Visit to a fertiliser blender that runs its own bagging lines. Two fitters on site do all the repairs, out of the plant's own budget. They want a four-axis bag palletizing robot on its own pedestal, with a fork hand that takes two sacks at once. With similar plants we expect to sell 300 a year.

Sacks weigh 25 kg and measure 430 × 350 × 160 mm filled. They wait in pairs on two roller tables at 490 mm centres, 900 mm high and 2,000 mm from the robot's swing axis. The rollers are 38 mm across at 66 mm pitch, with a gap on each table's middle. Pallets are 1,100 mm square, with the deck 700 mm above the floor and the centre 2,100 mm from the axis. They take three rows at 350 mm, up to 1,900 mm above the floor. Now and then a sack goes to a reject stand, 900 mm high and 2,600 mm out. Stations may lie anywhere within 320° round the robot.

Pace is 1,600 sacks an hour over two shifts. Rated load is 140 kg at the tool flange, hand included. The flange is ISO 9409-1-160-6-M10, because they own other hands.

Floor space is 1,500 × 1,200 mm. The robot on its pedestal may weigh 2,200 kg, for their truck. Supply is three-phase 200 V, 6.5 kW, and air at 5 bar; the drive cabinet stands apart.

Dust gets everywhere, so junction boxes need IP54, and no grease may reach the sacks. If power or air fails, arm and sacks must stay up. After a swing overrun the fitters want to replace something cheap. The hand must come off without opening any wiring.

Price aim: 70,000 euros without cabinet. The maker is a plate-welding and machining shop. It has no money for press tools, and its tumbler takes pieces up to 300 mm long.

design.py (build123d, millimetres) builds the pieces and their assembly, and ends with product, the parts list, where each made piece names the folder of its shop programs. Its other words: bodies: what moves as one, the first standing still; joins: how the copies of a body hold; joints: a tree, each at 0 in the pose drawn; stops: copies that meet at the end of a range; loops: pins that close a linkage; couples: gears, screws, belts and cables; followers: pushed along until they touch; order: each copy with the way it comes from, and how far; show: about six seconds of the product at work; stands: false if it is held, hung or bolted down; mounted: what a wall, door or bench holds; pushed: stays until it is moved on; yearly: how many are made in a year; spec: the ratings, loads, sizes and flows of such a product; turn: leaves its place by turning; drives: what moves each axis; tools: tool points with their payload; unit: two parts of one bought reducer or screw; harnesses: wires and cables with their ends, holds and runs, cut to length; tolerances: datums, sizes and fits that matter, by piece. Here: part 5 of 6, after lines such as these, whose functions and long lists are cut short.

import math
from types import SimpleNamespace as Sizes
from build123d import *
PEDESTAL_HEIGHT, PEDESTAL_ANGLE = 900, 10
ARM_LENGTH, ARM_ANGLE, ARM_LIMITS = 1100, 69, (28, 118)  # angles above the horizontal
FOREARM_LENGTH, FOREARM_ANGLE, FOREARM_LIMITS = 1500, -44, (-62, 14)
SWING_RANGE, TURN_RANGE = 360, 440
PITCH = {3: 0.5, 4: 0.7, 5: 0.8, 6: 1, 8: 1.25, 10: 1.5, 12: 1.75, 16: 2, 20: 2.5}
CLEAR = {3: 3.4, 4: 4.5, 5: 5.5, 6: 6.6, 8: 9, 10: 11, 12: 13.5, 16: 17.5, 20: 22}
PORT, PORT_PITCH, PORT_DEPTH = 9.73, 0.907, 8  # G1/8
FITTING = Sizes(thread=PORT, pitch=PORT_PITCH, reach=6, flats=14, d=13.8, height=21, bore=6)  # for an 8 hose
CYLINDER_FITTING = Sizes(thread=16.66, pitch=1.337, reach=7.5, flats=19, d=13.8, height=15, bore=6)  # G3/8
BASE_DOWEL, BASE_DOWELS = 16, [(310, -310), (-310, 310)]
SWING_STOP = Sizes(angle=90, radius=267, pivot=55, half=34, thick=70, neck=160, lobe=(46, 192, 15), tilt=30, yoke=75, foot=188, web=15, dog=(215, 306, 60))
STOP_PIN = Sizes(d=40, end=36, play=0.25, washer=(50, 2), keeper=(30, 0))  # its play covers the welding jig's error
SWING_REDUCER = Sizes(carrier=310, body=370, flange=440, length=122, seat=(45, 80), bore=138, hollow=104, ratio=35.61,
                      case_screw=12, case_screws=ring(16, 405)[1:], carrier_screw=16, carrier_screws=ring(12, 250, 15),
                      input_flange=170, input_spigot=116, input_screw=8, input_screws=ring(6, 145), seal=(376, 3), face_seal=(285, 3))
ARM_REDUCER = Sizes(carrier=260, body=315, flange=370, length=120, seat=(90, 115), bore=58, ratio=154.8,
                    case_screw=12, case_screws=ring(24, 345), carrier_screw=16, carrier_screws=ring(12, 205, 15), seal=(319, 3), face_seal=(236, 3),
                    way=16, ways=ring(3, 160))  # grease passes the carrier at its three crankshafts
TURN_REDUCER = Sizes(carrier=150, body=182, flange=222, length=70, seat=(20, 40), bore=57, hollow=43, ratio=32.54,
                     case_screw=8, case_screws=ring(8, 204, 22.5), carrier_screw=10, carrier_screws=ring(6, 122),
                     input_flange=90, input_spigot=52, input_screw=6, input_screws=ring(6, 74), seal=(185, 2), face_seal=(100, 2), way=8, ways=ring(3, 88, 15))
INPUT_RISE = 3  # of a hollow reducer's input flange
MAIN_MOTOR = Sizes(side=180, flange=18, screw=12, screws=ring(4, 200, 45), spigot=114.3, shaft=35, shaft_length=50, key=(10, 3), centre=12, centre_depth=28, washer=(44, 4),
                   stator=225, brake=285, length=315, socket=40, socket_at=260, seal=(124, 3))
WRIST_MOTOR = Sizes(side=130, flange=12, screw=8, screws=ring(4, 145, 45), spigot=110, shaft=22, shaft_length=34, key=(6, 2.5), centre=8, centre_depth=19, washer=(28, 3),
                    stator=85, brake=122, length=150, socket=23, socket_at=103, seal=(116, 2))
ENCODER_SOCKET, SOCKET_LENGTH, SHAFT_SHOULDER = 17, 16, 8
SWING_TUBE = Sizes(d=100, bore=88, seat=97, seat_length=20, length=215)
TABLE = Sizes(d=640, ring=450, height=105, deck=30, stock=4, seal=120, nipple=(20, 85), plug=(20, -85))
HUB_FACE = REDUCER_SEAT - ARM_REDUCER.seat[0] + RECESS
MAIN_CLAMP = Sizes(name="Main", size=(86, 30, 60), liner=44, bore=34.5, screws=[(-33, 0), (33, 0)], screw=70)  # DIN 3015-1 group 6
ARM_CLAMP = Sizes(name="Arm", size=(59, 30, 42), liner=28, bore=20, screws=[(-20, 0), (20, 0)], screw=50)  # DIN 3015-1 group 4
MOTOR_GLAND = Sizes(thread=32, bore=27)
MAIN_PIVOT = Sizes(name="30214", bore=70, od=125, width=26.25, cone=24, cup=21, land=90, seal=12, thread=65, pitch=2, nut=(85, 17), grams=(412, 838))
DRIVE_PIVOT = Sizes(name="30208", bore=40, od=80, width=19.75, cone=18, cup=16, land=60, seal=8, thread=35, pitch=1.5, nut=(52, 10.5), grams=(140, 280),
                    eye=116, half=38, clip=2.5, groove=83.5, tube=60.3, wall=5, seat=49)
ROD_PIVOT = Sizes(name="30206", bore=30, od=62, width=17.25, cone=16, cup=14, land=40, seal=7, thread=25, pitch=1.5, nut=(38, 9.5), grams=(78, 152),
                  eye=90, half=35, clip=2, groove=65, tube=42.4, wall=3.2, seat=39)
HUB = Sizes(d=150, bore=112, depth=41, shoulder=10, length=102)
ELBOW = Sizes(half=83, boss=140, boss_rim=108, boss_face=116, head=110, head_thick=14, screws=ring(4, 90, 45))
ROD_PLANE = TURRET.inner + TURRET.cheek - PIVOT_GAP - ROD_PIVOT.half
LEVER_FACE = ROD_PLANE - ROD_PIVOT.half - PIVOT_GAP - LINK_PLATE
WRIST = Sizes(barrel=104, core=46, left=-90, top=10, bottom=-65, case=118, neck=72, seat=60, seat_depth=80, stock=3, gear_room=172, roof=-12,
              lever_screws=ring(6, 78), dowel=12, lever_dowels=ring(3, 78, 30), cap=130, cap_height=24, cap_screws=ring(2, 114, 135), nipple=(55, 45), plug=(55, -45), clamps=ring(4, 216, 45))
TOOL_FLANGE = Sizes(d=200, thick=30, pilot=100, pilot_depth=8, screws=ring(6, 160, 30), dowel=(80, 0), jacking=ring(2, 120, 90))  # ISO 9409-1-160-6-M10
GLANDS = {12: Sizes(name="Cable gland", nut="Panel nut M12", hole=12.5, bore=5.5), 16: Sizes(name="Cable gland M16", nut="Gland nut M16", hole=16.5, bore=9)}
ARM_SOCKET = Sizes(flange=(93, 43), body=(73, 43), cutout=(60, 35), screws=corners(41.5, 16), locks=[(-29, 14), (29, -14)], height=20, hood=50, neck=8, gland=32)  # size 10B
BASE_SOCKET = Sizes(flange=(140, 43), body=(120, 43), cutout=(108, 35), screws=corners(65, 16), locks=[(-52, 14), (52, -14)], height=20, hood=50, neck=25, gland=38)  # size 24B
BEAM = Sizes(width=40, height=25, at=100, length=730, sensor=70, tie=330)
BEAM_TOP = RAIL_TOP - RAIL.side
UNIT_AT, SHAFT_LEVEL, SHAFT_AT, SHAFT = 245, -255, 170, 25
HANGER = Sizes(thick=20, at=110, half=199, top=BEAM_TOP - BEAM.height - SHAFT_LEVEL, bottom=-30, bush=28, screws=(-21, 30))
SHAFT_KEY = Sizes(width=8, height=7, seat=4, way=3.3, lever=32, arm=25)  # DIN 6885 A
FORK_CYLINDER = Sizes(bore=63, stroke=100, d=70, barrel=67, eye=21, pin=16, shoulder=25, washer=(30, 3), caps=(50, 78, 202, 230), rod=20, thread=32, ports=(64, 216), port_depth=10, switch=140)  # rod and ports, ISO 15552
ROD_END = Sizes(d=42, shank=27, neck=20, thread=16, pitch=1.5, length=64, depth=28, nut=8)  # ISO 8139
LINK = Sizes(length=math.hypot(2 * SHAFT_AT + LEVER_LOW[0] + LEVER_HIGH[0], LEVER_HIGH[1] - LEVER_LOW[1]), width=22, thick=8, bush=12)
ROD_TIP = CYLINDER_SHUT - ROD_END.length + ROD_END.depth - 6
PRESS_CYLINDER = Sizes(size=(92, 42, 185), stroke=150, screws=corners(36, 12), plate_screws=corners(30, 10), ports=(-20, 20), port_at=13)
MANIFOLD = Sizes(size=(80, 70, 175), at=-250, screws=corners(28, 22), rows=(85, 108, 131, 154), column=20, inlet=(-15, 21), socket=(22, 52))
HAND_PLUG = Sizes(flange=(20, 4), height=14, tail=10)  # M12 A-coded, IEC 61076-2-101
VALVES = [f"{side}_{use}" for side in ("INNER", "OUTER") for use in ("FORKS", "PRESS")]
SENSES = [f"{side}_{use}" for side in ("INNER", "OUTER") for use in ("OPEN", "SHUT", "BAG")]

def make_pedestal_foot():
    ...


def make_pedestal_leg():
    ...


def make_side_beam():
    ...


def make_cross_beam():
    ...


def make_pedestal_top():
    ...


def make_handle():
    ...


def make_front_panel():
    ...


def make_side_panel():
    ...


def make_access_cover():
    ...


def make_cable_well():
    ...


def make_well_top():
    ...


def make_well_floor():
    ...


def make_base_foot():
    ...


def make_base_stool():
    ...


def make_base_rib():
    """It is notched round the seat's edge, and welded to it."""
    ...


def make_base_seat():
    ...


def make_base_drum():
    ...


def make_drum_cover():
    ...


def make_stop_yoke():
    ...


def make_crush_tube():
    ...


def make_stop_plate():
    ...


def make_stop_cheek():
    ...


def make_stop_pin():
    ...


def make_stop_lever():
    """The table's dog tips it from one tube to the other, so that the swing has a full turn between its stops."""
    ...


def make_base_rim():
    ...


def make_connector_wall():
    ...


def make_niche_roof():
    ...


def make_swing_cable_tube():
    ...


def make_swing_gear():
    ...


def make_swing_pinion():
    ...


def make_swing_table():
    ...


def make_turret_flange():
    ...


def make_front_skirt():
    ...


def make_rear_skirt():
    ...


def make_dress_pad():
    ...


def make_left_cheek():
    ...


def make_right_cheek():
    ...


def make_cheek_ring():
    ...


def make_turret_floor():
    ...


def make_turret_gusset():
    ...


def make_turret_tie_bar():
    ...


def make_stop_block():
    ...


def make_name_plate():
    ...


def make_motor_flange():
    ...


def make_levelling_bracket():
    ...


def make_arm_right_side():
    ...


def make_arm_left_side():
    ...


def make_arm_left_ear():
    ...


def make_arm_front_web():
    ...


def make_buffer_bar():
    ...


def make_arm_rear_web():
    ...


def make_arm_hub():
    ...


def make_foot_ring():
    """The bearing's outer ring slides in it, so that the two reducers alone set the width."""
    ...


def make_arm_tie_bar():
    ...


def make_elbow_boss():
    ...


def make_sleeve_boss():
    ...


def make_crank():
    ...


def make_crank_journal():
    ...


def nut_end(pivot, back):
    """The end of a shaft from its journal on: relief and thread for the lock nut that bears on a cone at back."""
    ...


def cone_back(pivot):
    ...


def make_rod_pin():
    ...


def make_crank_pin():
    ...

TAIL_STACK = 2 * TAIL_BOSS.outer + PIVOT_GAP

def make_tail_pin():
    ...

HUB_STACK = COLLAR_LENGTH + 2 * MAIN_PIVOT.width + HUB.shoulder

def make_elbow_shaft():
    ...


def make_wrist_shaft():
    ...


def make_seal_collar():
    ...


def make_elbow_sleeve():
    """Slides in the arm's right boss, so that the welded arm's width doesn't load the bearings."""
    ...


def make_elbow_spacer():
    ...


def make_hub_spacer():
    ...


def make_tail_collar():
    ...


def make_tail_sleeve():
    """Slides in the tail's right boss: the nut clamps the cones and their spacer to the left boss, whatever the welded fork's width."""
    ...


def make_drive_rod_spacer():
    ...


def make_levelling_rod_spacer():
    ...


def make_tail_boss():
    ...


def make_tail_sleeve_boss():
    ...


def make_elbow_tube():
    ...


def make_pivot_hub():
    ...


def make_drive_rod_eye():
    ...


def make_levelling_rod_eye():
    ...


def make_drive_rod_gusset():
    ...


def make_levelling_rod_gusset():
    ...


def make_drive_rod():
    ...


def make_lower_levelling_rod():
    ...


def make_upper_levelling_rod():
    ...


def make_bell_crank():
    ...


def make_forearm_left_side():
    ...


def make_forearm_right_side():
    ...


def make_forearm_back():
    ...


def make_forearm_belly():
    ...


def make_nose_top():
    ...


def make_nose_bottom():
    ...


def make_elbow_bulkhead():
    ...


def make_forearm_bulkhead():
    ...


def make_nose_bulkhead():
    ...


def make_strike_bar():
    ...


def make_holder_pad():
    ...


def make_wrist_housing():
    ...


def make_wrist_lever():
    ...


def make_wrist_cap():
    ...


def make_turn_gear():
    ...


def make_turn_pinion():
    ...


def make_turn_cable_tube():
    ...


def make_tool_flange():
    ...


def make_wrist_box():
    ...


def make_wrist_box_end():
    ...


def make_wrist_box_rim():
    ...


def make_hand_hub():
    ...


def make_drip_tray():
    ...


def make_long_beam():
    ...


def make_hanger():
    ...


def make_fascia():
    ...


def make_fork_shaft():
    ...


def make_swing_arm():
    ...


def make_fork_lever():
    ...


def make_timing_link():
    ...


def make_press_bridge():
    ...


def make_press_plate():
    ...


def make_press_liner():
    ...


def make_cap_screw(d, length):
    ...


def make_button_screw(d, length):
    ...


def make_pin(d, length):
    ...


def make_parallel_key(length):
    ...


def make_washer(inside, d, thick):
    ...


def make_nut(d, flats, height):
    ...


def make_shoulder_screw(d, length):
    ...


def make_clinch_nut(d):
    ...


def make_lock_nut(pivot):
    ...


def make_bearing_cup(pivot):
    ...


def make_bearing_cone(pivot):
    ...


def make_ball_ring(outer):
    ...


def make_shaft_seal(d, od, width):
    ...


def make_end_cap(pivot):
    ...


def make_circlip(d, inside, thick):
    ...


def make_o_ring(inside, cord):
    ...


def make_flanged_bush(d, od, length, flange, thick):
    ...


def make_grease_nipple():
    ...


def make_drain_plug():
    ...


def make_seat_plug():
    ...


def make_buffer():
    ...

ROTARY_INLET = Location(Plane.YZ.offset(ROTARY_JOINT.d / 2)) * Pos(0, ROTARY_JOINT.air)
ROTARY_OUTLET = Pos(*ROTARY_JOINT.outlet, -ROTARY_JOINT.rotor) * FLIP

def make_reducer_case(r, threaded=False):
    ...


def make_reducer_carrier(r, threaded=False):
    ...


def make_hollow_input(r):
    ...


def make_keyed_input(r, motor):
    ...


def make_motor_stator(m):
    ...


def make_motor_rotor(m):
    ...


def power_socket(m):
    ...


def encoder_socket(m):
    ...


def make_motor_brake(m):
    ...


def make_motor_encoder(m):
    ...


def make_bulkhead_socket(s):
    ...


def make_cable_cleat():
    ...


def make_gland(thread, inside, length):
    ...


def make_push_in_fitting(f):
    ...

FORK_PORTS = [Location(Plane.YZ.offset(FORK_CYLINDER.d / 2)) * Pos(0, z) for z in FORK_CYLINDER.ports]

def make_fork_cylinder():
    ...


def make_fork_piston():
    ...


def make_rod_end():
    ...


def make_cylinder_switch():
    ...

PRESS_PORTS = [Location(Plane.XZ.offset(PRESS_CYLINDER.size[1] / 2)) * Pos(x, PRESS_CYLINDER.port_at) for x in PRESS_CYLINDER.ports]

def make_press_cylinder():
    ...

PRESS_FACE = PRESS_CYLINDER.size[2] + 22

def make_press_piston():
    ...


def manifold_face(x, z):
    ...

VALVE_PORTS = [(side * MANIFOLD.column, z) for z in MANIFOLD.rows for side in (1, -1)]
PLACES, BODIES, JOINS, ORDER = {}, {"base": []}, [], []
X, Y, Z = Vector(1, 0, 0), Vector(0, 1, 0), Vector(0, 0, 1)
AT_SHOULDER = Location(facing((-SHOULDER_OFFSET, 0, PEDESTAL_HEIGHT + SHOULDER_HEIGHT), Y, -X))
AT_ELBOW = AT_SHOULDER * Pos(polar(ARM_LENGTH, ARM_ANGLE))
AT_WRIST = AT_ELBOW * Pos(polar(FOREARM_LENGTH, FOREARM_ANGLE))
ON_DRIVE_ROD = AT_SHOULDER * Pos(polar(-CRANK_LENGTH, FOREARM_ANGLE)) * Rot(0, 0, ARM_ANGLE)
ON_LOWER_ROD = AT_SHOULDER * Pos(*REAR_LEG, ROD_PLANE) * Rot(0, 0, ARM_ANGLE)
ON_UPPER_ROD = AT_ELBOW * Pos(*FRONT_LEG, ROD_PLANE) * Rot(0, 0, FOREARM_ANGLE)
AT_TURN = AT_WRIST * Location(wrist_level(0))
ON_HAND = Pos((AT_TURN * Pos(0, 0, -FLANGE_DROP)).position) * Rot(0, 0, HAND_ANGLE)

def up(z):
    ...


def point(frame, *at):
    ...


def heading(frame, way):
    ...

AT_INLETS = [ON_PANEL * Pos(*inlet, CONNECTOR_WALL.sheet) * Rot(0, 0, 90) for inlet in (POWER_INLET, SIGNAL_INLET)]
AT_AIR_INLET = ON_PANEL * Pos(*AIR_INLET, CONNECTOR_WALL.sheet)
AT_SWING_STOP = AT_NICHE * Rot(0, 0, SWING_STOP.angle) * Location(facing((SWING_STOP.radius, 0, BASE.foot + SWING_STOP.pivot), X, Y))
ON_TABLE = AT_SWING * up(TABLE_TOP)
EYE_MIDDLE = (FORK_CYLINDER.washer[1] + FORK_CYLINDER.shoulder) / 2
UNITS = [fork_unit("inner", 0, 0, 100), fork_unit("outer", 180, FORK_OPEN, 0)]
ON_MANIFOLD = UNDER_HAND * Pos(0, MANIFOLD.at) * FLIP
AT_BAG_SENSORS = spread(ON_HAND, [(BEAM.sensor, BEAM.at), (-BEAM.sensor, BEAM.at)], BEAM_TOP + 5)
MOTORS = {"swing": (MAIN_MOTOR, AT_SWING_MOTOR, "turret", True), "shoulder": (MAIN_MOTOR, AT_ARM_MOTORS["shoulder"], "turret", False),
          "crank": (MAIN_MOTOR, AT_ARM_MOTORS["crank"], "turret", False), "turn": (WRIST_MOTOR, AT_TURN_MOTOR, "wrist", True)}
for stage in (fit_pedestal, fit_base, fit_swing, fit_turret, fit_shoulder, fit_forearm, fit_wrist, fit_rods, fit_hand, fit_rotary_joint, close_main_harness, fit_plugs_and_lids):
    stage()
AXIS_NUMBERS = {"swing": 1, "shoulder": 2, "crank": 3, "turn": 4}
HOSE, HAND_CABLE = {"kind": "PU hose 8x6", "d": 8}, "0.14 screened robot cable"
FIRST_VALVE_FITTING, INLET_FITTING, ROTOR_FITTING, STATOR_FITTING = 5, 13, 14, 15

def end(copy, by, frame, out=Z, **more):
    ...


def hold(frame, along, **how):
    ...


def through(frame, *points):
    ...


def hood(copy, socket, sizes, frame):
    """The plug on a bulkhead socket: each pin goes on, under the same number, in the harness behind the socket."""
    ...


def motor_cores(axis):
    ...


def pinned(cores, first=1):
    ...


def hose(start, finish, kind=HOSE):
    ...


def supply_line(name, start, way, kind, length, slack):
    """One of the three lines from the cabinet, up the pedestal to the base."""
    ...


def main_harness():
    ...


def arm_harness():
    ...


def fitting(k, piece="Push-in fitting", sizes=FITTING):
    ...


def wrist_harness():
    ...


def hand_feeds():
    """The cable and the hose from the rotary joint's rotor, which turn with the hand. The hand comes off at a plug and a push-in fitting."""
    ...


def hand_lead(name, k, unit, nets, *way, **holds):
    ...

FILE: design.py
def hand_harnesses():
    feed = ["SENSOR24V", "GND"]
    leads = [hand_lead("Valves", 4, end("Valve manifold-1", "M12 5", ON_MANIFOLD * manifold_face(*MANIFOLD.socket)), ["GND", *VALVES], 360)]
    over_rails = ([440, *through(ON_HAND, (95, 135, -168), (135, 160, -140), (200, 150, -105), (280, 85, -160))],
                  [680, *through(ON_HAND, (-95, 135, -168), (-130, 160, -140), (-150, 90, -85), (-250, -40, -65), (-330, -80, -100))])
    hose_lengths = ((400, 280, 295, 360), (200, 350, 380, 320))
    for n, (u, side, bag, switch) in enumerate(zip(UNITS, (1, -1), (6, 1), (5, 2))):
        name, senses = u.name.title(), SENSES[3 * n:3 * n + 3]
        tail = u.cylinder * Pos(-FORK_CYLINDER.barrel / 2 - 5, 0, FORK_CYLINDER.switch - FORK_CYLINDER.stroke / 2)
        leads.append(hand_lead(f"{name} sack sensor", bag, end(f"Bag sensor-{n + 1}", "lead", AT_BAG_SENSORS[n]), feed + senses[2:], 90))
        y = side * (BEAM.at - BEAM.width / 2 - 3)
        tie = hold(ON_HAND * Pos(side * BEAM.tie, y, BEAM_TOP - BEAM.height / 2), side * X, tie=f"Long beam-{2 - n}")
        slack = through(ON_HAND, (415 * side, y, -215), (440 * side, 95 * side, -275), (400 * side, 110 * side, -330))
        leads.append(hand_lead(f"{name} fork switch", switch, end(f"Cylinder switch-{n + 1}", "lead", tail, -X), feed + senses[:2], *over_rails[n], "tie", 450, *slack, tie=tie))
        for k, use in enumerate(("forks open", "forks shut", "press down", "press up")):
            port = fitting(2 * n + k - 1) | {"after": f"Press bridge-{n + 1}"} if k > 1 else fitting(2 * n + k + 1, "Cylinder fitting", CYLINDER_FITTING)
            leads.append({"name": f"{name} {use}", "ends": {"valve": fitting(FIRST_VALVE_FITTING + 4 * n + k), "cylinder": port},
                          "runs": [["valve", hose_lengths[n][k], "cylinder"]], "cables": [hose("valve", "cylinder")]})
    return leads


POWER_CORES = [core for axis in AXIS_NUMBERS for core in motor_cores(axis)] + [("PE", "10 mm2", "green-yellow", 0)]
HARNESSES = [
    supply_line("Power cable", hood("Base hood-1", "Base socket-1", BASE_SOCKET, AT_INLETS[0]), 0, {"kind": "25x10 motor and brake cable 600 V", "cores": pinned(POWER_CORES)}, 915,
                [(-330, 400, 90), (-450, 360, 30), (-500, 200, 14), (-510, -40, 14), (-555, -140, 20)]),
    supply_line("Signal cable", hood("Base hood-2", "Base socket-2", BASE_SOCKET, AT_INLETS[1]), 1, {"kind": "encoder and signal cable"}, 840,
                [(-340, 335, 95), (-425, 300, 35), (-465, 170, 10), (-475, -60, 10), (-540, -175, 18)]),
    supply_line("Air line", end("Air union-1", "fitting", AT_AIR_INLET * up(18)), 2, HOSE, 735, [(-330, 240, 55), (-410, 180, 20), (-435, 0, 5), (-450, -130, 5), (-530, -208, 15)]),
    main_harness(), arm_harness(), wrist_harness(), *hand_feeds(), *hand_harnesses(),
]


# ================================================================ The product

STEEL, CREAM, BLUE, BLACK, GREY = "mild steel S235", "#d6d3c6 paint", "#4f7fd0 paint", "black paint", "grey paint"
MAIN_SERVO = "AC servo motor 200 V 26 A 5.2 kW, 33 N m at 1500 rpm, 3000 rpm at most, with shaft oil seal, 24 V spring brake and absolute encoder"
WRIST_SERVO = "AC servo motor 200 V 9 A 1.3 kW, 6.2 N m at 2000 rpm, 4500 rpm at most, with shaft oil seal, 24 V spring brake and absolute encoder"
SWING_UNIT = "hollow cycloidal reducer RV-320C class, 35.61:1, 3136 N m, with main bearings, output seal and O-ring grooves"
ARM_UNIT = "two-stage cycloidal reducer RV-450E class, 154.8:1, 4410 N m, with main bearings, output seal and O-ring grooves"
TURN_UNIT = "hollow cycloidal reducer RV-50C class, 32.54:1, 490 N m, with main bearings, output seal and O-ring grooves"
FORK_UNIT = "round air cylinder 63 x 100, rod 20 with M16x1.5, rear eye 16, G3/8, cushioned, magnetic piston, 1559 N at 5 bar"
ROTARY_UNIT = "rotary union with slip ring: one air passage G1/8 10 bar, 12 circuits 24 V 2 A, with leads"
PRESS_UNIT = "guided air cylinder 25 x 150, 245 N at 5 bar"


def made(material, finish, *names):
    return {name: {"folder": name.lower().replace(" ", "_"), "material": material, "finish": finish} for name in names}


def bought(name, material, finish, grams, threads=()):
    return {"bought": name, "material": material, "finish": finish, "grams": grams, "threads": list(threads)}


def male(d, pitch, start, end):
    return [{"male": True, "d": d, "pitch": pitch, "from": [0, 0, start], "to": [0, 0, end]}]


def female(d, pitch, start, end, points=((0, 0),)):
    return [{"male": False, "d": d, "pitch": pitch, "from": [x, y, start], "to": [x, y, end]} for x, y in points]


def socket_thread(d, mouth):
    return [{"male": True, "d": d, "pitch": 1, "from": point(Location(mouth), 0, 0, -12), "to": point(Location(mouth), 0, 0, 0)}]


def port_threads(mouths, f=FITTING, depth=PORT_DEPTH):
    return [{"male": False, "d": f.thread, "pitch": f.pitch, "from": point(mouth, 0, 0, 0), "to": point(mouth, 0, 0, -depth)} for mouth in mouths]


def input_threads(r):
    return female(r.input_screw, PITCH[r.input_screw], r.length + INPUT_RISE, r.length + INPUT_RISE - 16, r.input_screws)


def centre_thread(m):
    return female(m.centre, PITCH[m.centre], -m.shaft_length, m.centre_depth - m.shaft_length)


def o_ring(inside, cord):
    return {"bought": f"ORING {inside}x{cord}"}


def circlip(name, grams):
    return bought(name, "spring steel", "blackened steel", grams) | {"flexible": True}


def harness_clamp(clamp, half, liner):
    name = f"split block clamp DIN 3015-1 with slit elastomer insert, for a bundle of {clamp.bore:g}"
    return {f"{clamp.name} clamp half": bought(name, "PA6", "black plastic", half), f"{clamp.name} clamp liner": bought(name, "rubber", "black rubber", liner)}


def taper_bearing(p, part):
    return bought(f"taper roller bearing {p.name}, {p.bore} x {p.od} x {p.width}", "bearing steel 100Cr6", "ground steel", p.grams[part])


PIECES = {
    **made(STEEL, CREAM, "Pedestal foot", "Pedestal leg", "Side beam", "Cross beam", "Pedestal top", "Side panel", "Access cover", "Handle", "Front panel", "Base foot",
           "Base tie bar", "Base stool", "Base rib", "Base seat", "Connector wall", "Base drum", "Base rim", "Connector panel", "Turret flange", "Front skirt",
           "Rear skirt", "Turret gusset", "Turret floor", "Right cheek", "Cheek ring", "Turret tie bar", "Left cheek", "Arm tie bar", "Arm front web",
           "Arm rear web", "Motor flange", "Elbow bulkhead", "Forearm bulkhead", "Nose bulkhead", "Forearm back", "Forearm belly", "Nose top", "Nose bottom", "Holder pad", "Wrist box",
           "Hand box", "Battery cover", "Wrist box lid", "Hand box lid", "Drum cover", "Drive rod gusset", "Levelling rod gusset", "Niche roof", "Clamp bracket",
           "Wrist box end", "Wrist box rim", "Hand box end", "Hand box rim", "Dress pad"),
    **made("steel C45", "blackened steel", "Swing cable tube", "Seal collar", "Elbow spacer", "Hub spacer", "Elbow sleeve", "Tool flange", "Turn cable tube",
           "Tail collar", "Tail sleeve", "Drive rod spacer", "Levelling rod spacer"),
    **made("case-hardening steel 16MnCr5", "ground steel", "Swing gear", "Swing pinion", "Turn gear", "Turn pinion"),
    **made("ductile iron", CREAM, "Swing table", "Crank"),
    **made("aluminium 5052-H32", "#23263c paint", "Name plate"),
    **made("structural steel S355", CREAM, "Arm right side", "Arm hub", "Sleeve boss", "Arm left side", "Foot ring", "Elbow boss", "Forearm right side", "Elbow tube",
           "Pivot hub", "Forearm left side", "Tail boss", "Bell crank", "Wrist lever", "Drive rod", "Drive rod eye", "Upper levelling rod", "Levelling rod eye",
           "Lower levelling rod", "Levelling bracket", "Tail sleeve boss", "Stop block", "Buffer bar", "Strike bar", "Stop yoke", "Stop plate", "Stop cheek",
           "Stop lever", "Crush tube", "Arm left ear"),
    **made("alloy steel 42CrMo4", "blackened steel", "Crank journal", "Elbow shaft", "Wrist shaft", "Stop pin"),
    **made("alloy steel 42CrMo4", CREAM, "Rod pin", "Tail pin", "Crank pin"),
    **made("aluminium A356", CREAM, "Wrist housing"),
    **made("aluminium 6061-T6", BLUE, "Wrist cap", "Fork bar"),
    **made("aluminium 6061-T6", "dark grey paint", "Hand hub"),
    **made("aluminium 1050-H14", CREAM, "Drip tray"),
    **made("aluminium 6061-T6", "aluminium", "Long beam", "Timing link", "Hanger", "Swing arm", "Press bridge", "Hand plate"),
    **made("stainless steel 304", "stainless steel", "Fork shaft", "Tine"),
    **made("structural steel S355", "zinc steel", "Fork lever"),
    **made("aluminium 5052-H32", "aluminium", "Fascia", "Press plate"),
    **made("aluminium 6063-T6", "aluminium", "Cross rail"),
    **made("FR4", "green plastic", "Hand board", "Battery board"),
    **made(STEEL, BLUE, "End beam"),
    **made(STEEL, BLACK, "Cable well", "Well top", "Well floor", "Well cover"),
    **made("aluminium 5052-H32", "#a3b0a6 paint", "Side plate"),
    **made("rubber NBR", "#24524e rubber", "Side liner", "Press liner"),
    **made("foam", "black rubber", "Wrist box gasket", "Hand box gasket"),
    "Clinch nut M5": {"bought": "CLINCH M5"},
    "Clinch nut M6": {"bought": "CLINCH M6"},
    "Cable cleat": bought("split cable cleat, three ways", "aluminium", "aluminium", 220),
    **harness_clamp(MAIN_CLAMP, 45, 20),
    **harness_clamp(ARM_CLAMP, 24, 10),
    "Drain plug": bought("taper screw plug DIN 906 M8x1", "steel", "zinc steel", 3, male(8, 1, 0, -8)),
    "Lifting seat plug": bought("threaded blanking plug M16 with flat head", "PA6", "#d6d3c6 plastic", 3, male(16, 2, 0, -10)),
    "Base socket": bought("heavy-duty bulkhead socket 24B for six modules, 500 V 40 A, IP65 with flange gasket", "aluminium", GREY, 360, female(4, 0.7, BASE_SOCKET.height, 8, BASE_SOCKET.locks)),
    "Air union": bought("bulkhead push-in union for 8 hose, M16x1", "brass", "nickel", 35, male(16, 1, 0, -16)),
    "Panel nut M16": bought("hex lock nut M16x1, 19 across flats, 2.5 high", "brass", "nickel", 3, female(16, 1, 0, 2.5)),
    "Earth screw": bought("earth screw M5 with captive toothed lock washer", "brass", "nickel", 3, male(5, 0.8, 0, -7)),
    "Swing carrier O-ring": o_ring(*SWING_REDUCER.face_seal),
    "Swing reducer carrier": bought(SWING_UNIT, "steel", "ground steel", 41000),
    "Swing reducer case": bought(SWING_UNIT, "steel", "ground steel", 33000, female(12, 1.75, *SWING_REDUCER.seat[::-1], SWING_REDUCER.case_screws)),
    "Swing reducer input": bought(SWING_UNIT, "steel", "ground steel", 6000, input_threads(SWING_REDUCER)),
    "Swing reducer O-ring": o_ring(*SWING_REDUCER.seal),
    "Shaft seal 100": bought("rotary shaft seal 100 x 120 x 12, type A, nbr", "rubber", "black rubber", 85),
    "Grease nipple": bought("short cone nipple for grease, M8x1, 11 high", "steel", "zinc steel", 5, male(8, 1, 0, -5.5)),
    "Dowel 10x40": {"bought": "ISO2338 10x40"},
    "Main motor stator": bought(MAIN_SERVO, "steel", BLACK, 14500),
    "Main motor brake": bought(MAIN_SERVO, "steel", BLACK, 4400, socket_thread(MAIN_MOTOR.socket, power_socket(MAIN_MOTOR))),
    "Main motor encoder": bought(MAIN_SERVO, "aluminium", BLACK, 600, socket_thread(ENCODER_SOCKET, encoder_socket(MAIN_MOTOR))),
    "Main motor rotor": bought(MAIN_SERVO, "steel", "ground steel", 7500, centre_thread(MAIN_MOTOR)),
    "Main motor O-ring": o_ring(*MAIN_MOTOR.seal),
    "End washer M12": bought("large plain washer ISO 7094 12, 13.5 x 44 x 4", "steel", "zinc steel", 43),
    "End washer M8": bought("large plain washer ISO 7094 8, 9 x 28 x 3", "steel", "zinc steel", 13),
    "Dowel 16x45": {"bought": "ISO2338 16x45"},
    "Lever washer": bought("shim ring DIN 988 40x50x2", "steel", "blackened steel", 11),
    "Rotary joint stator": bought(ROTARY_UNIT, "aluminium", BLACK, 420, port_threads([ROTARY_INLET])),
    "Rotary joint rotor": bought(ROTARY_UNIT, "stainless steel", "stainless steel", 280, port_threads([ROTARY_OUTLET])),
    "Buffer": bought("urethane stop pad 90 x 32 x 40, 95 Shore A, bonded to a steel foot", "rubber", "black rubber", 270),
    "Conduit gland": bought("conduit gland M32x1.5 with strain relief", "PA6", "black plastic", 25, male(32, 1.5, 0, -18)),
    "Panel nut M32": bought("hex lock nut M32x1.5, 36 across flats, 4 high", "brass", "nickel", 11, female(32, 1.5, 0, 4)),
    "Arm socket": bought("heavy-duty bulkhead socket 10B with three modules: 6 poles 500 V 16 A, 25 signal poles, air; IP65 with flange gasket", "aluminium", BLACK, 210, female(4, 0.7, ARM_SOCKET.height, 8, ARM_SOCKET.locks)),
    "Foot bearing inner ring": bought("sealed ball bearing 6214-2RS C3, 70 x 125 x 24", "bearing steel 100Cr6", "ground steel", 550),
    "Foot bearing outer ring": bought("sealed ball bearing 6214-2RS C3, 70 x 125 x 24", "bearing steel 100Cr6", "ground steel", 550),
    "Circlip 70": circlip("external circlip DIN 471 70x2.5", 22),
    "Arm carrier O-ring": o_ring(*ARM_REDUCER.face_seal),
    "Arm reducer case": bought(ARM_UNIT, "steel", CREAM, 24000),
    "Arm reducer carrier": bought(ARM_UNIT, "steel", "ground steel", 40500),
    "Arm reducer input": bought(ARM_UNIT, "steel", "ground steel", 1900),
    "Arm reducer O-ring": o_ring(*ARM_REDUCER.seal),
    "Bearing cup 30214": taper_bearing(MAIN_PIVOT, 0),
    "Bearing cone 30214": taper_bearing(MAIN_PIVOT, 1),
    "Shaft seal 90": bought("rotary shaft seal 90 x 125 x 12, type A, nbr", "rubber", "black rubber", 130),
    "Lock nut M65": bought("self-locking slotted shaft nut M65x2", "steel", "zinc steel", 330, female(65, 2, 0, MAIN_PIVOT.nut[1])),
    "End cap 125": bought("end cover seal 125 x 12, rubber-covered steel", "rubber", "black rubber", 140),
    "Dowel 12x40": {"bought": "ISO2338 12x40"},
    "Turn reducer case": bought(TURN_UNIT, "steel", "blackened steel", 5600),
    "Turn reducer carrier": bought(TURN_UNIT, "steel", "ground steel", 7700, female(10, 1.5, 0, 20, TURN_REDUCER.carrier_screws)),
    "Turn reducer input": bought(TURN_UNIT, "steel", "ground steel", 1200, input_threads(TURN_REDUCER)),
    "Turn reducer O-ring": o_ring(*TURN_REDUCER.seal),
    "Turn carrier O-ring": o_ring(*TURN_REDUCER.face_seal),
    "Dowel 10x24": {"bought": "ISO2338 10x24"},
    "Shaft seal 40": bought("rotary shaft seal 40 x 62 x 7, type A, nbr", "rubber", "black rubber", 27),
    "Wrist motor stator": bought(WRIST_SERVO, "steel", BLACK, 3700),
    "Wrist motor brake": bought(WRIST_SERVO, "steel", BLACK, 1400, socket_thread(WRIST_MOTOR.socket, power_socket(WRIST_MOTOR))),
    "Wrist motor encoder": bought(WRIST_SERVO, "aluminium", BLACK, 300, socket_thread(ENCODER_SOCKET, encoder_socket(WRIST_MOTOR))),
    "Wrist motor rotor": bought(WRIST_SERVO, "steel", "ground steel", 1800, centre_thread(WRIST_MOTOR)),
    "Wrist motor O-ring": o_ring(*WRIST_MOTOR.seal),
    "Clinch nut M4": {"bought": "CLINCH M4"},
    "Cable gland M16": bought("cable gland M16x1.5, for 4.5 to 10, IP68", "PA6", "grey plastic", 7, male(16, 1.5, 0, -8)),
    "Gland nut M16": bought("hex lock nut M16x1.5, 19 across flats, 3 high", "brass", "nickel", 3, female(16, 1.5, 0, 3)),
    "Hand plug": bought("panel plug M12 A-coded, 12 pins, 30 V 1.5 A, IP67, M16x1.5, with sealing ring and leads", "brass", "nickel", 24, male(16, 1.5, 0, -HAND_PLUG.tail)),
    "Circlip 80": circlip("internal circlip DIN 472 80x2.5", 22),
    "Bearing cup 30208": taper_bearing(DRIVE_PIVOT, 0),
    "Bearing cone 30208": taper_bearing(DRIVE_PIVOT, 1),
    "Shaft seal 60": bought("rotary shaft seal 60 x 80 x 8, type A, nbr", "rubber", "black rubber", 38),
    "Lock nut M35": bought("self-locking slotted shaft nut M35x1.5", "steel", "zinc steel", 95, female(35, 1.5, 0, DRIVE_PIVOT.nut[1])),
    "End cap 80": bought("end cover seal 80 x 8, rubber-covered steel", "rubber", "black rubber", 55),
    "Circlip 62": circlip("internal circlip DIN 472 62x2", 12),
    "Bearing cup 30206": taper_bearing(ROD_PIVOT, 0),
    "Bearing cone 30206": taper_bearing(ROD_PIVOT, 1),
    "Lock nut M25": bought("self-locking slotted shaft nut M25x1.5", "steel", "zinc steel", 52, female(25, 1.5, 0, ROD_PIVOT.nut[1])),
    "End cap 62": bought("end cover seal 62 x 7, rubber-covered steel", "rubber", "black rubber", 30),
    "Dowel 8x24": {"bought": "ISO2338 8x24"},
    "Link bush": bought("flanged plain bush 10 x 12 x 9.5, flange 18, plastic", "acetal (POM)", "dark grey plastic", 1),
    "Lever key": bought("parallel key DIN6885 A 8 x 7 x 32, steel C45", "steel C45", "bright steel", 13),
    "Arm key": bought("parallel key DIN6885 A 8 x 7 x 25, steel C45", "steel C45", "bright steel", 10),
    "Link screw": bought("shoulder screw ISO 7379 10x10, M8", "steel", "blackened steel", 21, male(8, 1.25, 0, -13)),
    "Fork cylinder": bought(FORK_UNIT, "aluminium", "aluminium", 850, port_threads(FORK_PORTS, CYLINDER_FITTING, FORK_CYLINDER.port_depth)),
    "Fork piston": bought(FORK_UNIT, "stainless steel", "chrome", 600, male(ROD_END.thread, ROD_END.pitch, ROD_TIP - FORK_CYLINDER.thread, ROD_TIP)),
    "Rod nut": {"bought": "ISO4035 M16x1.5"},
    "Rod end": bought("bushed rod eye ISO 8139 M16x1.5, bore 16", "steel", "zinc steel", 240, female(ROD_END.thread, ROD_END.pitch, -ROD_END.length, ROD_END.depth - ROD_END.length)),
    "Cylinder switch": bought("magnetic cylinder switch with spring clip, two switch points, PNP 24 V", "PA6", "black plastic", 25),
    "Push-in fitting": bought("push-in pneumatic fitting G1/8, 8 mm tube, straight, 10 bar", "brass", "nickel", 17, male(PORT, PORT_PITCH, 0, -FITTING.reach)),
    "Cylinder fitting": bought("short one-touch hose connector, G3/8 for 8 hose, 10 bar", "brass", "nickel", 26, male(CYLINDER_FITTING.thread, CYLINDER_FITTING.pitch, 0, -CYLINDER_FITTING.reach)),
    "Cylinder washer": {"bought": "ISO7089 M16"},
    "Cylinder screw": bought("shoulder screw ISO 7379 16x25, M12", "steel", "blackened steel", 88, male(12, 1.75, 0, -18)),
    "Fork bush": bought("flanged plain bush 25 x 28 x 21.5, flange 35, plastic", "acetal (POM)", "dark grey plastic", 5),
    "Press cylinder": bought(PRESS_UNIT, "aluminium", "aluminium", 1480, female(6, 1, 0, 14, PRESS_CYLINDER.screws) + port_threads(PRESS_PORTS)),
    "Press piston": bought(PRESS_UNIT, "steel", "chrome", 820, female(6, 1, PRESS_FACE, PRESS_FACE - 12, PRESS_CYLINDER.plate_screws)),
    "Bag sensor": bought("ultrasonic sensor M18x1, 50 to 400 mm, PNP 24 V", "brass", "nickel", 60, male(18, 1, 0, -55)),
    "Panel nut M18": bought("hex lock nut M18x1, 24 across flats, 4 high", "brass", "nickel", 8, female(18, 1, 0, 4)),
    "Valve manifold": bought("manifold of four 5/2 spring-return solenoid valves 24 V 1 W, with exhaust throttles, check valve and gauge", "aluminium", "dark grey paint", 1600,
                             female(6, 1, 0, 16, MANIFOLD.screws) + port_threads([manifold_face(*port) for port in [*VALVE_PORTS, MANIFOLD.inlet]])),
    "Cable gland": bought("cable gland M12x1.5, for 3 to 7, IP68", "PA6", "grey plastic", 4, male(12, 1.5, 0, -6)),
    "Panel nut M12": bought("hex lock nut M12x1.5, 15 across flats, 3 high", "brass", "nickel", 2, female(12, 1.5, 0, 3)),
    "Standoff": {"bought": "STANDOFF M3x10"},
    "Angled plug M40": bought("angled circular plug M40, keyed", "zinc", BLACK, 260, female(40, 1, -10, 0)),
    "Angled plug M17": bought("angled circular plug M17, keyed", "zinc", BLACK, 50, female(17, 1, -10, 0)),
    "Straight plug M40": bought("straight circular plug M40, keyed", "zinc", BLACK, 260, female(40, 1, -10, 0)),
    "Straight plug M17": bought("straight circular plug M17, keyed", "zinc", BLACK, 50, female(17, 1, -10, 0)),
    "Angled plug M23": bought("angled circular plug M23, keyed", "zinc", BLACK, 110, female(23, 1, -10, 0)),
    "Conduit holder": bought("hinged conduit holder for 48 conduit", "PA6", "black plastic", 55),
    "Base hood": bought("heavy-duty hood 24B, top entry, screw locking", "aluminium", BLACK, 450),
    "Arm hood": bought("heavy-duty hood 10B, side entry for conduit, screw locking", "aluminium", BLACK, 290),
    **{name: {"bought": "ISO4762 " + name.split()[-1], "finish": "blackened steel"} for name in PLACES if name.startswith("Cap screw")},
    **{name: {"bought": "ISO7380 " + name.split()[-1]} for name in PLACES if name.startswith("Button screw")},
    "Button screw M12x25": bought("button head socket screw M12x25, 10.9", "steel", "blackened steel", 30, male(12, 1.75, 0, -25)),
}
NUT_SEATS = {"Elbow shaft": (MAIN_PIVOT, 2 * ELBOW.boss_face + HUB_STACK), "Wrist shaft": (MAIN_PIVOT, HUB_STACK), "Tail pin": (DRIVE_PIVOT, TAIL_STACK),
             "Crank pin": (DRIVE_PIVOT, HUB_FACE + cone_back(DRIVE_PIVOT)), "Rod pin": (ROD_PIVOT, ROD_PLANE - LEVER_FACE + cone_back(ROD_PIVOT))}
for shaft_name, (shaft_pivot, nut_seat) in NUT_SEATS.items():
    PIECES[shaft_name]["threads"] = male(shaft_pivot.thread, shaft_pivot.pitch, *[step[1] for step in nut_end(shaft_pivot, nut_seat)[3:5]])


def hinge(name, on, moves, frame, limits=None, **more):
    return {"name": name, "type": "hinge", "on": on, "moves": moves, "at": point(frame, 0, 0), "axis": heading(frame, Z)} | ({"range": limits} if limits else {}) | more


def slide(name, on, moves, frame, limits):
    return hinge(name, on, moves, frame, limits) | {"type": "slide"}


def loop(first, second, frame):
    return {"between": [first, second], "at": point(frame, 0, 0), "axis": heading(frame, Z)}

JOINTS = [
    hinge("swing", "base", "turret", ON_TABLE * up(-TABLE.height), [PEDESTAL_ANGLE - SWING_RANGE / 2, PEDESTAL_ANGLE + SWING_RANGE / 2]),
    # The controller also keeps the angle between the arms within ELBOW_LIMITS, with a pad behind each; given as two free ranges
    hinge("shoulder", "turret", "lower arm", AT_SHOULDER, [limit - ARM_ANGLE for limit in ARM_LIMITS], after={"crank": 25}),
    hinge("crank", "turret", "crank", AT_SHOULDER, [limit - FOREARM_ANGLE for limit in FOREARM_LIMITS]),
    hinge("elbow", "lower arm", "forearm", AT_ELBOW),
    hinge("wrist pivot", "forearm", "wrist", AT_WRIST * up(WRIST.left - HUB.depth)),
    hinge("turn", "wrist", "hand", ON_HAND * up(TOOL_FLANGE.thick), [-TURN_RANGE / 2, TURN_RANGE / 2]),
    hinge("drive rod", "crank", "drive rod", ON_DRIVE_ROD),
    hinge("bell crank", "lower arm", "bell crank", AT_ELBOW * up(LEVER_FACE)),
    hinge("lower rod", "turret", "lower rod", ON_LOWER_ROD),
    hinge("upper rod", "bell crank", "upper rod", ON_UPPER_ROD),
    hinge("swing input", "turret", "swing input", ON_TABLE * up(-TABLE.height)),
    hinge("stop lever", "base", "stop lever", AT_SWING_STOP, [0, 2 * SWING_STOP.tilt]),
    hinge("turn input", "wrist", "turn input", AT_TURN * up(WRIST.bottom)),
    *[hinge(axis + " rotor", body, axis + " rotor", frame) for axis, (_, frame, body, _) in MOTORS.items()],
]
LOOPS = [loop("drive rod", "forearm", ON_DRIVE_ROD * Pos(ARM_LENGTH, 0)), loop("lower rod", "bell crank", ON_LOWER_ROD * Pos(ARM_LENGTH, 0)),
         loop("upper rod", "wrist", ON_UPPER_ROD * Pos(FOREARM_LENGTH, 0))]
# Joint torque is the motor's times the ratio times 0.85, and 2.5 times that at peak; the swing is held to its reducer's ratings.
# A cylinder is rated by its pull, and its peak is its push.
DRIVES = [
    {"joint": "swing", "by": ["Main motor stator-1", "Main motor rotor-1"], "rated": 3130, "peak": 7840, "speed": 142, "brake": True},
    {"joint": "shoulder", "by": ["Main motor stator-2", "Main motor rotor-2"], "rated": 4340, "peak": 10850, "speed": 116, "brake": True},
    {"joint": "crank", "by": ["Main motor stator-3", "Main motor rotor-3"], "rated": 4340, "peak": 10850, "speed": 116, "brake": True},
    {"joint": "turn", "by": ["Wrist motor stator-1", "Wrist motor rotor-1"], "rated": 390, "peak": 975, "speed": 360, "brake": True},
]
for number, unit in enumerate(UNITS, 1):
    fork_a, fork_b, link_body, cylinder_body, piston_body, press_body = (f"{unit.name} {part}" for part in ("fork A", "fork B", "link", "cylinder", "piston", "press"))
    JOINTS += [hinge(fork_a, "hand", fork_a, unit.forks[0]), hinge(fork_b, "hand", fork_b, unit.forks[1]),
               hinge(link_body, fork_a, link_body, unit.link * up(5)), hinge(cylinder_body, fork_a, cylinder_body, unit.pivots[0] * up(EYE_MIDDLE)),
               slide(unit.name + " forks", cylinder_body, piston_body, unit.cylinder, [-unit.stroke, FORK_CYLINDER.stroke - unit.stroke]),
               slide(press_body, "hand", press_body, unit.press, [-unit.pressed, PRESS_CYLINDER.stroke - unit.pressed])]
    LOOPS += [loop(link_body, fork_b, unit.link * Pos(LINK.length, 0, 5)), loop(piston_body, fork_b, unit.pivots[1] * up(EYE_MIDDLE))]
    DRIVES += [{"joint": unit.name + " forks", "by": [f"Fork cylinder-{number}", f"Fork piston-{number}"], "rated": 1402, "peak": 1559, "speed": 200},
               {"joint": press_body, "by": [f"Press cylinder-{number}", f"Press piston-{number}"], "rated": 189, "peak": 245, "speed": 300}]


def copies(name, piece):
    return [frame * piece for frame in PLACES[name]]


if __name__ == "__main__":
    assembly = Compound(children=[
        *copies("Pedestal foot", make_pedestal_foot()),  # Pedestal foot
        *copies("Pedestal leg", make_pedestal_leg()),  # Pedestal leg
        *copies("Side beam", make_side_beam()),  # Side beam
        *copies("Cross beam", make_cross_beam()),  # Cross beam
        *copies("Pedestal top", make_pedestal_top()),  # Pedestal top
        *copies("Side panel", make_side_panel()),  # Side panel
        *copies("Clinch nut M5", make_clinch_nut(5)),  # Clinch nut M5
        *copies("Cable well", make_cable_well()),  # Cable well
        *copies("Well top", make_well_top()),  # Well top
        *copies("Well floor", make_well_floor()),  # Well floor
        *copies("Button screw M6x12", make_button_screw(6, 12)),  # Button screw M6x12
        *copies("Access cover", make_access_cover()),  # Access cover
        *copies("Handle", make_handle()),  # Handle
        *copies("Button screw M5x10", make_button_screw(5, 10)),  # Button screw M5x10
        *copies("Front panel", make_front_panel()),  # Front panel
        *copies("Clinch nut M6", make_clinch_nut(6)),  # Clinch nut M6
        *copies("Cable cleat", make_cable_cleat()),  # Cable cleat
        *copies("Cap screw M6x55", make_cap_screw(6, 55)),  # Cap screw M6x55
        *copies("Base foot", make_base_foot()),  # Base foot
        *copies("Stop yoke", make_stop_yoke()),  # Stop yoke
        *copies("Stop plate", make_stop_plate()),  # Stop plate
        *copies("Stop cheek", make_stop_cheek()),  # Stop cheek
        *copies("Base stool", make_base_stool()),  # Base stool
        *copies("Base rib", make_base_rib()),  # Base rib
        *copies("Base seat", make_base_seat()),  # Base seat
        *copies("Connector wall", make_connector_wall()),  # Connector wall
        *copies("Base drum", make_base_drum()),  # Base drum
        *copies("Niche roof", make_niche_roof()),  # Niche roof
        *copies("Base rim", make_base_rim()),  # Base rim
        *copies("Crush tube", make_crush_tube()),  # Crush tube
        *copies("Cap screw M6x25", make_cap_screw(6, 25)),  # Cap screw M6x25
        *copies("Drain plug", make_drain_plug()),  # Drain plug
        *copies("Dowel 16x45", make_pin(BASE_DOWEL, 45)),  # Dowel 16x45
        *copies("Stop lever", make_stop_lever()),  # Stop lever
        *copies("Lever washer", make_washer(STOP_PIN.d, *STOP_PIN.washer)),  # Lever washer
        *copies("Stop pin", make_stop_pin()),  # Stop pin
        *copies("End washer M8", make_washer(CLEAR[8], *WRIST_MOTOR.washer)),  # End washer M8
        *copies("Button screw M8x20", make_button_screw(8, 20)),  # Button screw M8x20
        *copies("Drum cover", make_drum_cover()),  # Drum cover
        *copies("Cap screw M20x45", make_cap_screw(20, 45)),  # Cap screw M20x45
        *copies("Swing cable tube", make_swing_cable_tube()),  # Swing cable tube
        *copies("Swing carrier O-ring", make_o_ring(*SWING_REDUCER.face_seal)),  # Swing carrier O-ring
        *copies("Swing reducer carrier", make_reducer_carrier(SWING_REDUCER)),  # Swing reducer carrier
        *copies("Swing reducer case", make_reducer_case(SWING_REDUCER, True)),  # Swing reducer case
        *copies("Swing reducer input", make_hollow_input(SWING_REDUCER)),  # Swing reducer input
        *copies("Cap screw M16x130", make_cap_screw(16, 130)),  # Cap screw M16x130
        *copies("Swing gear", make_swing_gear()),  # Swing gear
        *copies("Cap screw M8x30", make_cap_screw(8, 30)),  # Cap screw M8x30
        *copies("Swing reducer O-ring", make_o_ring(*SWING_REDUCER.seal)),  # Swing reducer O-ring
        *copies("Swing table", make_swing_table()),  # Swing table
        *copies("Cap screw M12x120", make_cap_screw(12, 120)),  # Cap screw M12x120
        *copies("Shaft seal 100", make_shaft_seal(SWING_TUBE.d, 120, 12)),  # Shaft seal 100
        *copies("Grease nipple", make_grease_nipple()),  # Grease nipple
        *copies("Dowel 10x40", make_pin(10, 40)),  # Dowel 10x40
        *copies("Main motor stator", make_motor_stator(MAIN_MOTOR)),  # Main motor stator
        *copies("Main motor brake", make_motor_brake(MAIN_MOTOR)),  # Main motor brake
        *copies("Main motor encoder", make_motor_encoder(MAIN_MOTOR)),  # Main motor encoder
        *copies("Main motor rotor", make_motor_rotor(MAIN_MOTOR)),  # Main motor rotor
        *copies("Swing pinion", make_swing_pinion()),  # Swing pinion
        *copies("End washer M12", make_washer(CLEAR[12], *MAIN_MOTOR.washer)),  # End washer M12
        *copies("Button screw M12x25", make_button_screw(12, 25)),  # Button screw M12x25
        *copies("Main motor O-ring", make_o_ring(*MAIN_MOTOR.seal)),  # Main motor O-ring
        *copies("Cap screw M12x35", make_cap_screw(12, 35)),  # Cap screw M12x35
        *copies("Turret flange", make_turret_flange()),  # Turret flange
        *copies("Turret tie bar", make_turret_tie_bar()),  # Turret tie bar
        *copies("Front skirt", make_front_skirt()),  # Front skirt
        *copies("Rear skirt", make_rear_skirt()),  # Rear skirt
        *copies("Turret gusset", make_turret_gusset()),  # Turret gusset
        *copies("Dress pad", make_dress_pad()),  # Dress pad
        *copies("Turret floor", make_turret_floor()),  # Turret floor
        *copies("Right cheek", make_right_cheek()),  # Right cheek
        *copies("Cheek ring", make_cheek_ring()),  # Cheek ring
        *copies("Stop block", make_stop_block()),  # Stop block
        *copies("Left cheek", make_left_cheek()),  # Left cheek
        *copies("Lifting seat plug", make_seat_plug()),  # Lifting seat plug
        *copies("Conduit gland", make_gland(MOTOR_GLAND.thread, MOTOR_GLAND.bore, 18)),  # Conduit gland
        *copies("Panel nut M32", make_nut(32, 36, 4)),  # Panel nut M32
        *copies("Name plate", make_name_plate()),  # Name plate
        *copies("Cap screw M16x50", make_cap_screw(16, 50)),  # Cap screw M16x50
        *copies("Arm right side", make_arm_right_side()),  # Arm right side
        *copies("Arm hub", make_arm_hub()),  # Arm hub
        *copies("Sleeve boss", make_sleeve_boss()),  # Sleeve boss
        *copies("Arm tie bar", make_arm_tie_bar()),  # Arm tie bar
        *copies("Arm front web", make_arm_front_web()),  # Arm front web
        *copies("Arm rear web", make_arm_rear_web()),  # Arm rear web
        *copies("Buffer bar", make_buffer_bar()),  # Buffer bar
        *copies("Arm left side", make_arm_left_side()),  # Arm left side
        *copies("Foot ring", make_foot_ring()),  # Foot ring
        *copies("Arm left ear", make_arm_left_ear()),  # Arm left ear
        *copies("Elbow boss", make_elbow_boss()),  # Elbow boss
        *copies("Buffer", make_buffer()),  # Buffer
        *copies("Cap screw M8x25", make_cap_screw(8, 25)),  # Cap screw M8x25
        *copies("Crank", make_crank()),  # Crank
        *copies("Crank journal", make_crank_journal()),  # Crank journal
        *copies("Foot bearing inner ring", make_ball_ring(False)),  # Foot bearing inner ring
        *copies("Foot bearing outer ring", make_ball_ring(True)),  # Foot bearing outer ring
        *copies("Circlip 70", make_circlip(80, 67, 2.5)),  # Circlip 70
        *copies("Arm carrier O-ring", make_o_ring(*ARM_REDUCER.face_seal)),  # Arm carrier O-ring
        *copies("Arm reducer case", make_reducer_case(ARM_REDUCER)),  # Arm reducer case
        *copies("Arm reducer carrier", make_reducer_carrier(ARM_REDUCER)),  # Arm reducer carrier
        *copies("Arm reducer input", make_keyed_input(ARM_REDUCER, MAIN_MOTOR)),  # Arm reducer input
        *copies("Arm reducer O-ring", make_o_ring(*ARM_REDUCER.seal)),  # Arm reducer O-ring
        *copies("Motor flange", make_motor_flange()),  # Motor flange
        *copies("Cap screw M12x90", make_cap_screw(12, 90)),  # Cap screw M12x90
        *copies("Forearm right side", make_forearm_right_side()),  # Forearm right side
        *copies("Elbow tube", make_elbow_tube()),  # Elbow tube
        *copies("Pivot hub", make_pivot_hub()),  # Pivot hub
        *copies("Elbow bulkhead", make_elbow_bulkhead()),  # Elbow bulkhead
        *copies("Forearm bulkhead", make_forearm_bulkhead()),  # Forearm bulkhead
        *copies("Nose bulkhead", make_nose_bulkhead()),  # Nose bulkhead
        *copies("Strike bar", make_strike_bar()),  # Strike bar
        *copies("Forearm back", make_forearm_back()),  # Forearm back
        *copies("Forearm belly", make_forearm_belly()),  # Forearm belly
        *copies("Nose top", make_nose_top()),  # Nose top
        *copies("Nose bottom", make_nose_bottom()),  # Nose bottom
        *copies("Forearm left side", make_forearm_left_side()),  # Forearm left side
        *copies("Tail sleeve boss", make_tail_sleeve_boss()),  # Tail sleeve boss
        *copies("Tail boss", make_tail_boss()),  # Tail boss
        *copies("Holder pad", make_holder_pad()),  # Holder pad
        *copies("Bearing cup 30214", make_bearing_cup(MAIN_PIVOT)),  # Bearing cup 30214
        *copies("Bearing cone 30214", make_bearing_cone(MAIN_PIVOT)),  # Bearing cone 30214
        *copies("Shaft seal 90", make_shaft_seal(MAIN_PIVOT.land, MAIN_PIVOT.od, MAIN_PIVOT.seal)),  # Shaft seal 90
        *copies("Seal collar", make_seal_collar()),  # Seal collar
        *copies("Elbow spacer", make_elbow_spacer()),  # Elbow spacer
        *copies("Hub spacer", make_hub_spacer()),  # Hub spacer
        *copies("Elbow shaft", make_elbow_shaft()),  # Elbow shaft
        *copies("Cap screw M6x16", make_cap_screw(6, 16)),  # Cap screw M6x16
        *copies("Elbow sleeve", make_elbow_sleeve()),  # Elbow sleeve
        *copies("Bell crank", make_bell_crank()),  # Bell crank
        *copies("Rod pin", make_rod_pin()),  # Rod pin
        *copies("Lock nut M65", make_lock_nut(MAIN_PIVOT)),  # Lock nut M65
        *copies("End cap 125", make_end_cap(MAIN_PIVOT)),  # End cap 125
        *copies("Wrist housing", make_wrist_housing()),  # Wrist housing
        *copies("Wrist shaft", make_wrist_shaft()),  # Wrist shaft
        *copies("Dowel 12x40", make_pin(12, 40)),  # Dowel 12x40
        *copies("Wrist lever", make_wrist_lever()),  # Wrist lever
        *copies("Cap screw M10x40", make_cap_screw(10, 40)),  # Cap screw M10x40
        *copies("Cap screw M16x220", make_cap_screw(16, 220)),  # Cap screw M16x220
        *copies("Wrist cap", make_wrist_cap()),  # Wrist cap
        *copies("Cap screw M4x28", make_cap_screw(4, 28)),  # Cap screw M4x28
        *copies("Turn reducer case", make_reducer_case(TURN_REDUCER)),  # Turn reducer case
        *copies("Turn reducer carrier", make_reducer_carrier(TURN_REDUCER, True)),  # Turn reducer carrier
        *copies("Turn reducer input", make_hollow_input(TURN_REDUCER)),  # Turn reducer input
        *copies("Turn gear", make_turn_gear()),  # Turn gear
        *copies("Turn reducer O-ring", make_o_ring(*TURN_REDUCER.seal)),  # Turn reducer O-ring
        *copies("Cap screw M8x35", make_cap_screw(8, 35)),  # Cap screw M8x35
        *copies("Turn carrier O-ring", make_o_ring(*TURN_REDUCER.face_seal)),  # Turn carrier O-ring
        *copies("Tool flange", make_tool_flange()),  # Tool flange
        *copies("Turn cable tube", make_turn_cable_tube()),  # Turn cable tube
        *copies("Dowel 10x24", make_pin(10, 24)),  # Dowel 10x24
        *copies("Cap screw M10x30", make_cap_screw(10, 30)),  # Cap screw M10x30
        *copies("Shaft seal 40", make_shaft_seal(ROD_PIVOT.land, ROD_PIVOT.od, ROD_PIVOT.seal)),  # Shaft seal 40
        *copies("Wrist motor stator", make_motor_stator(WRIST_MOTOR)),  # Wrist motor stator
        *copies("Wrist motor brake", make_motor_brake(WRIST_MOTOR)),  # Wrist motor brake
        *copies("Wrist motor encoder", make_motor_encoder(WRIST_MOTOR)),  # Wrist motor encoder
        *copies("Wrist motor rotor", make_motor_rotor(WRIST_MOTOR)),  # Wrist motor rotor
        *copies("Turn pinion", make_turn_pinion()),  # Turn pinion
        *copies("Wrist motor O-ring", make_o_ring(*WRIST_MOTOR.seal)),  # Wrist motor O-ring
        *copies("Wrist box", make_wrist_box()),  # Wrist box
        *copies("Wrist box end", make_wrist_box_end()),  # Wrist box end
        *copies("Wrist box rim", make_wrist_box_rim()),  # Wrist box rim
        *copies("Clinch nut M4", make_clinch_nut(4)),  # Clinch nut M4
        *copies("Cable gland M16", make_gland(16, GLANDS[16].bore, 8)),  # Cable gland M16
        *copies("Gland nut M16", make_nut(16, 19, 3)),  # Gland nut M16
        *copies("Cable gland", make_gland(12, GLANDS[12].bore, 6)),  # Cable gland
        *copies("Panel nut M12", make_nut(12, 15, 3)),  # Panel nut M12
        *copies("Arm socket", make_bulkhead_socket(ARM_SOCKET)),  # Arm socket
        *copies("Cap screw M4x10", make_cap_screw(4, 10)),  # Cap screw M4x10
        *copies("Drive rod", make_drive_rod()),  # Drive rod
        *copies("Drive rod eye", make_drive_rod_eye()),  # Drive rod eye
        *copies("Drive rod gusset", make_drive_rod_gusset()),  # Drive rod gusset
        *copies("Circlip 80", make_circlip(DRIVE_PIVOT.groove, DRIVE_PIVOT.od - 9, DRIVE_PIVOT.clip)),  # Circlip 80
        *copies("Bearing cup 30208", make_bearing_cup(DRIVE_PIVOT)),  # Bearing cup 30208
        *copies("Bearing cone 30208", make_bearing_cone(DRIVE_PIVOT)),  # Bearing cone 30208
        *copies("Drive rod spacer", make_drive_rod_spacer()),  # Drive rod spacer
        *copies("Shaft seal 60", make_shaft_seal(DRIVE_PIVOT.land, DRIVE_PIVOT.od, DRIVE_PIVOT.seal)),  # Shaft seal 60
        *copies("Tail collar", make_tail_collar()),  # Tail collar
        *copies("Tail pin", make_tail_pin()),  # Tail pin
        *copies("Tail sleeve", make_tail_sleeve()),  # Tail sleeve
        *copies("Lock nut M35", make_lock_nut(DRIVE_PIVOT)),  # Lock nut M35
        *copies("Crank pin", make_crank_pin()),  # Crank pin
        *copies("End cap 80", make_end_cap(DRIVE_PIVOT)),  # End cap 80
        *copies("Upper levelling rod", make_upper_levelling_rod()),  # Upper levelling rod
        *copies("Levelling rod eye", make_levelling_rod_eye()),  # Levelling rod eye
        *copies("Circlip 62", make_circlip(ROD_PIVOT.groove, ROD_PIVOT.od - 9, ROD_PIVOT.clip)),  # Circlip 62
        *copies("Bearing cup 30206", make_bearing_cup(ROD_PIVOT)),  # Bearing cup 30206
        *copies("Bearing cone 30206", make_bearing_cone(ROD_PIVOT)),  # Bearing cone 30206
        *copies("Levelling rod spacer", make_levelling_rod_spacer()),  # Levelling rod spacer
        *copies("Lock nut M25", make_lock_nut(ROD_PIVOT)),  # Lock nut M25
        *copies("End cap 62", make_end_cap(ROD_PIVOT)),  # End cap 62
        *copies("Lower levelling rod", make_lower_levelling_rod()),  # Lower levelling rod
        *copies("Levelling rod gusset", make_levelling_rod_gusset()),  # Levelling rod gusset
        *copies("Levelling bracket", make_levelling_bracket()),  # Levelling bracket
        *copies("Hand hub", make_hand_hub()),  # Hand hub
        *copies("Drip tray", make_drip_tray()),  # Drip tray
        *copies("Dowel 8x24", make_pin(8, 24)),  # Dowel 8x24
        *copies("Long beam", make_long_beam()),  # Long beam
        *copies("Timing link", make_timing_link()),  # Timing link
        *copies("Link bush", make_flanged_bush(10, LINK.bush, 9.5, 18, 1)),  # Link bush
        *copies("Fork shaft", make_fork_shaft()),  # Fork shaft
        *copies("Lever key", make_parallel_key(SHAFT_KEY.lever)),  # Lever key
        *copies("Fork lever", make_fork_lever()),  # Fork lever
        *copies("Link screw", make_shoulder_screw(10, 10)),  # Link screw
        *copies("Fork cylinder", make_fork_cylinder()),  # Fork cylinder
        *copies("Fork piston", make_fork_piston()),  # Fork piston
        *copies("Rod nut", make_nut(ROD_END.thread, 24, ROD_END.nut)),  # Rod nut
        *copies("Rod end", make_rod_end()),  # Rod end
        *copies("Cylinder switch", make_cylinder_switch()),  # Cylinder switch
        *copies("Cylinder fitting", make_push_in_fitting(CYLINDER_FITTING)),  # Cylinder fitting
        *copies("Cylinder washer", make_washer(17, *FORK_CYLINDER.washer)),  # Cylinder washer
        *copies("Cylinder screw", make_shoulder_screw(FORK_CYLINDER.pin, FORK_CYLINDER.shoulder)),  # Cylinder screw
        *copies("Hanger", make_hanger()),  # Hanger
        *copies("Fork bush", make_flanged_bush(SHAFT, HANGER.bush, 21.5, 35, 1.5)),  # Fork bush
        *copies("Arm key", make_parallel_key(SHAFT_KEY.arm)),  # Arm key
        *copies("Swing arm", make_swing_arm()),  # Swing arm
        *copies("Fascia", make_fascia()),  # Fascia
        *copies("Cap screw M8x40", make_cap_screw(8, 40)),  # Cap screw M8x40
        *copies("Press cylinder", make_press_cylinder()),  # Press cylinder
        *copies("Press piston", make_press_piston()),  # Press piston
        *copies("Push-in fitting", make_push_in_fitting(FITTING)),  # Push-in fitting
        *copies("Press bridge", make_press_bridge()),  # Press bridge
        *copies("Cap screw M6x20", make_cap_screw(6, 20)),  # Cap screw M6x20
        *copies("Press plate", make_press_plate()),  # Press plate
        *copies("Press liner", make_press_liner()),  # Press liner
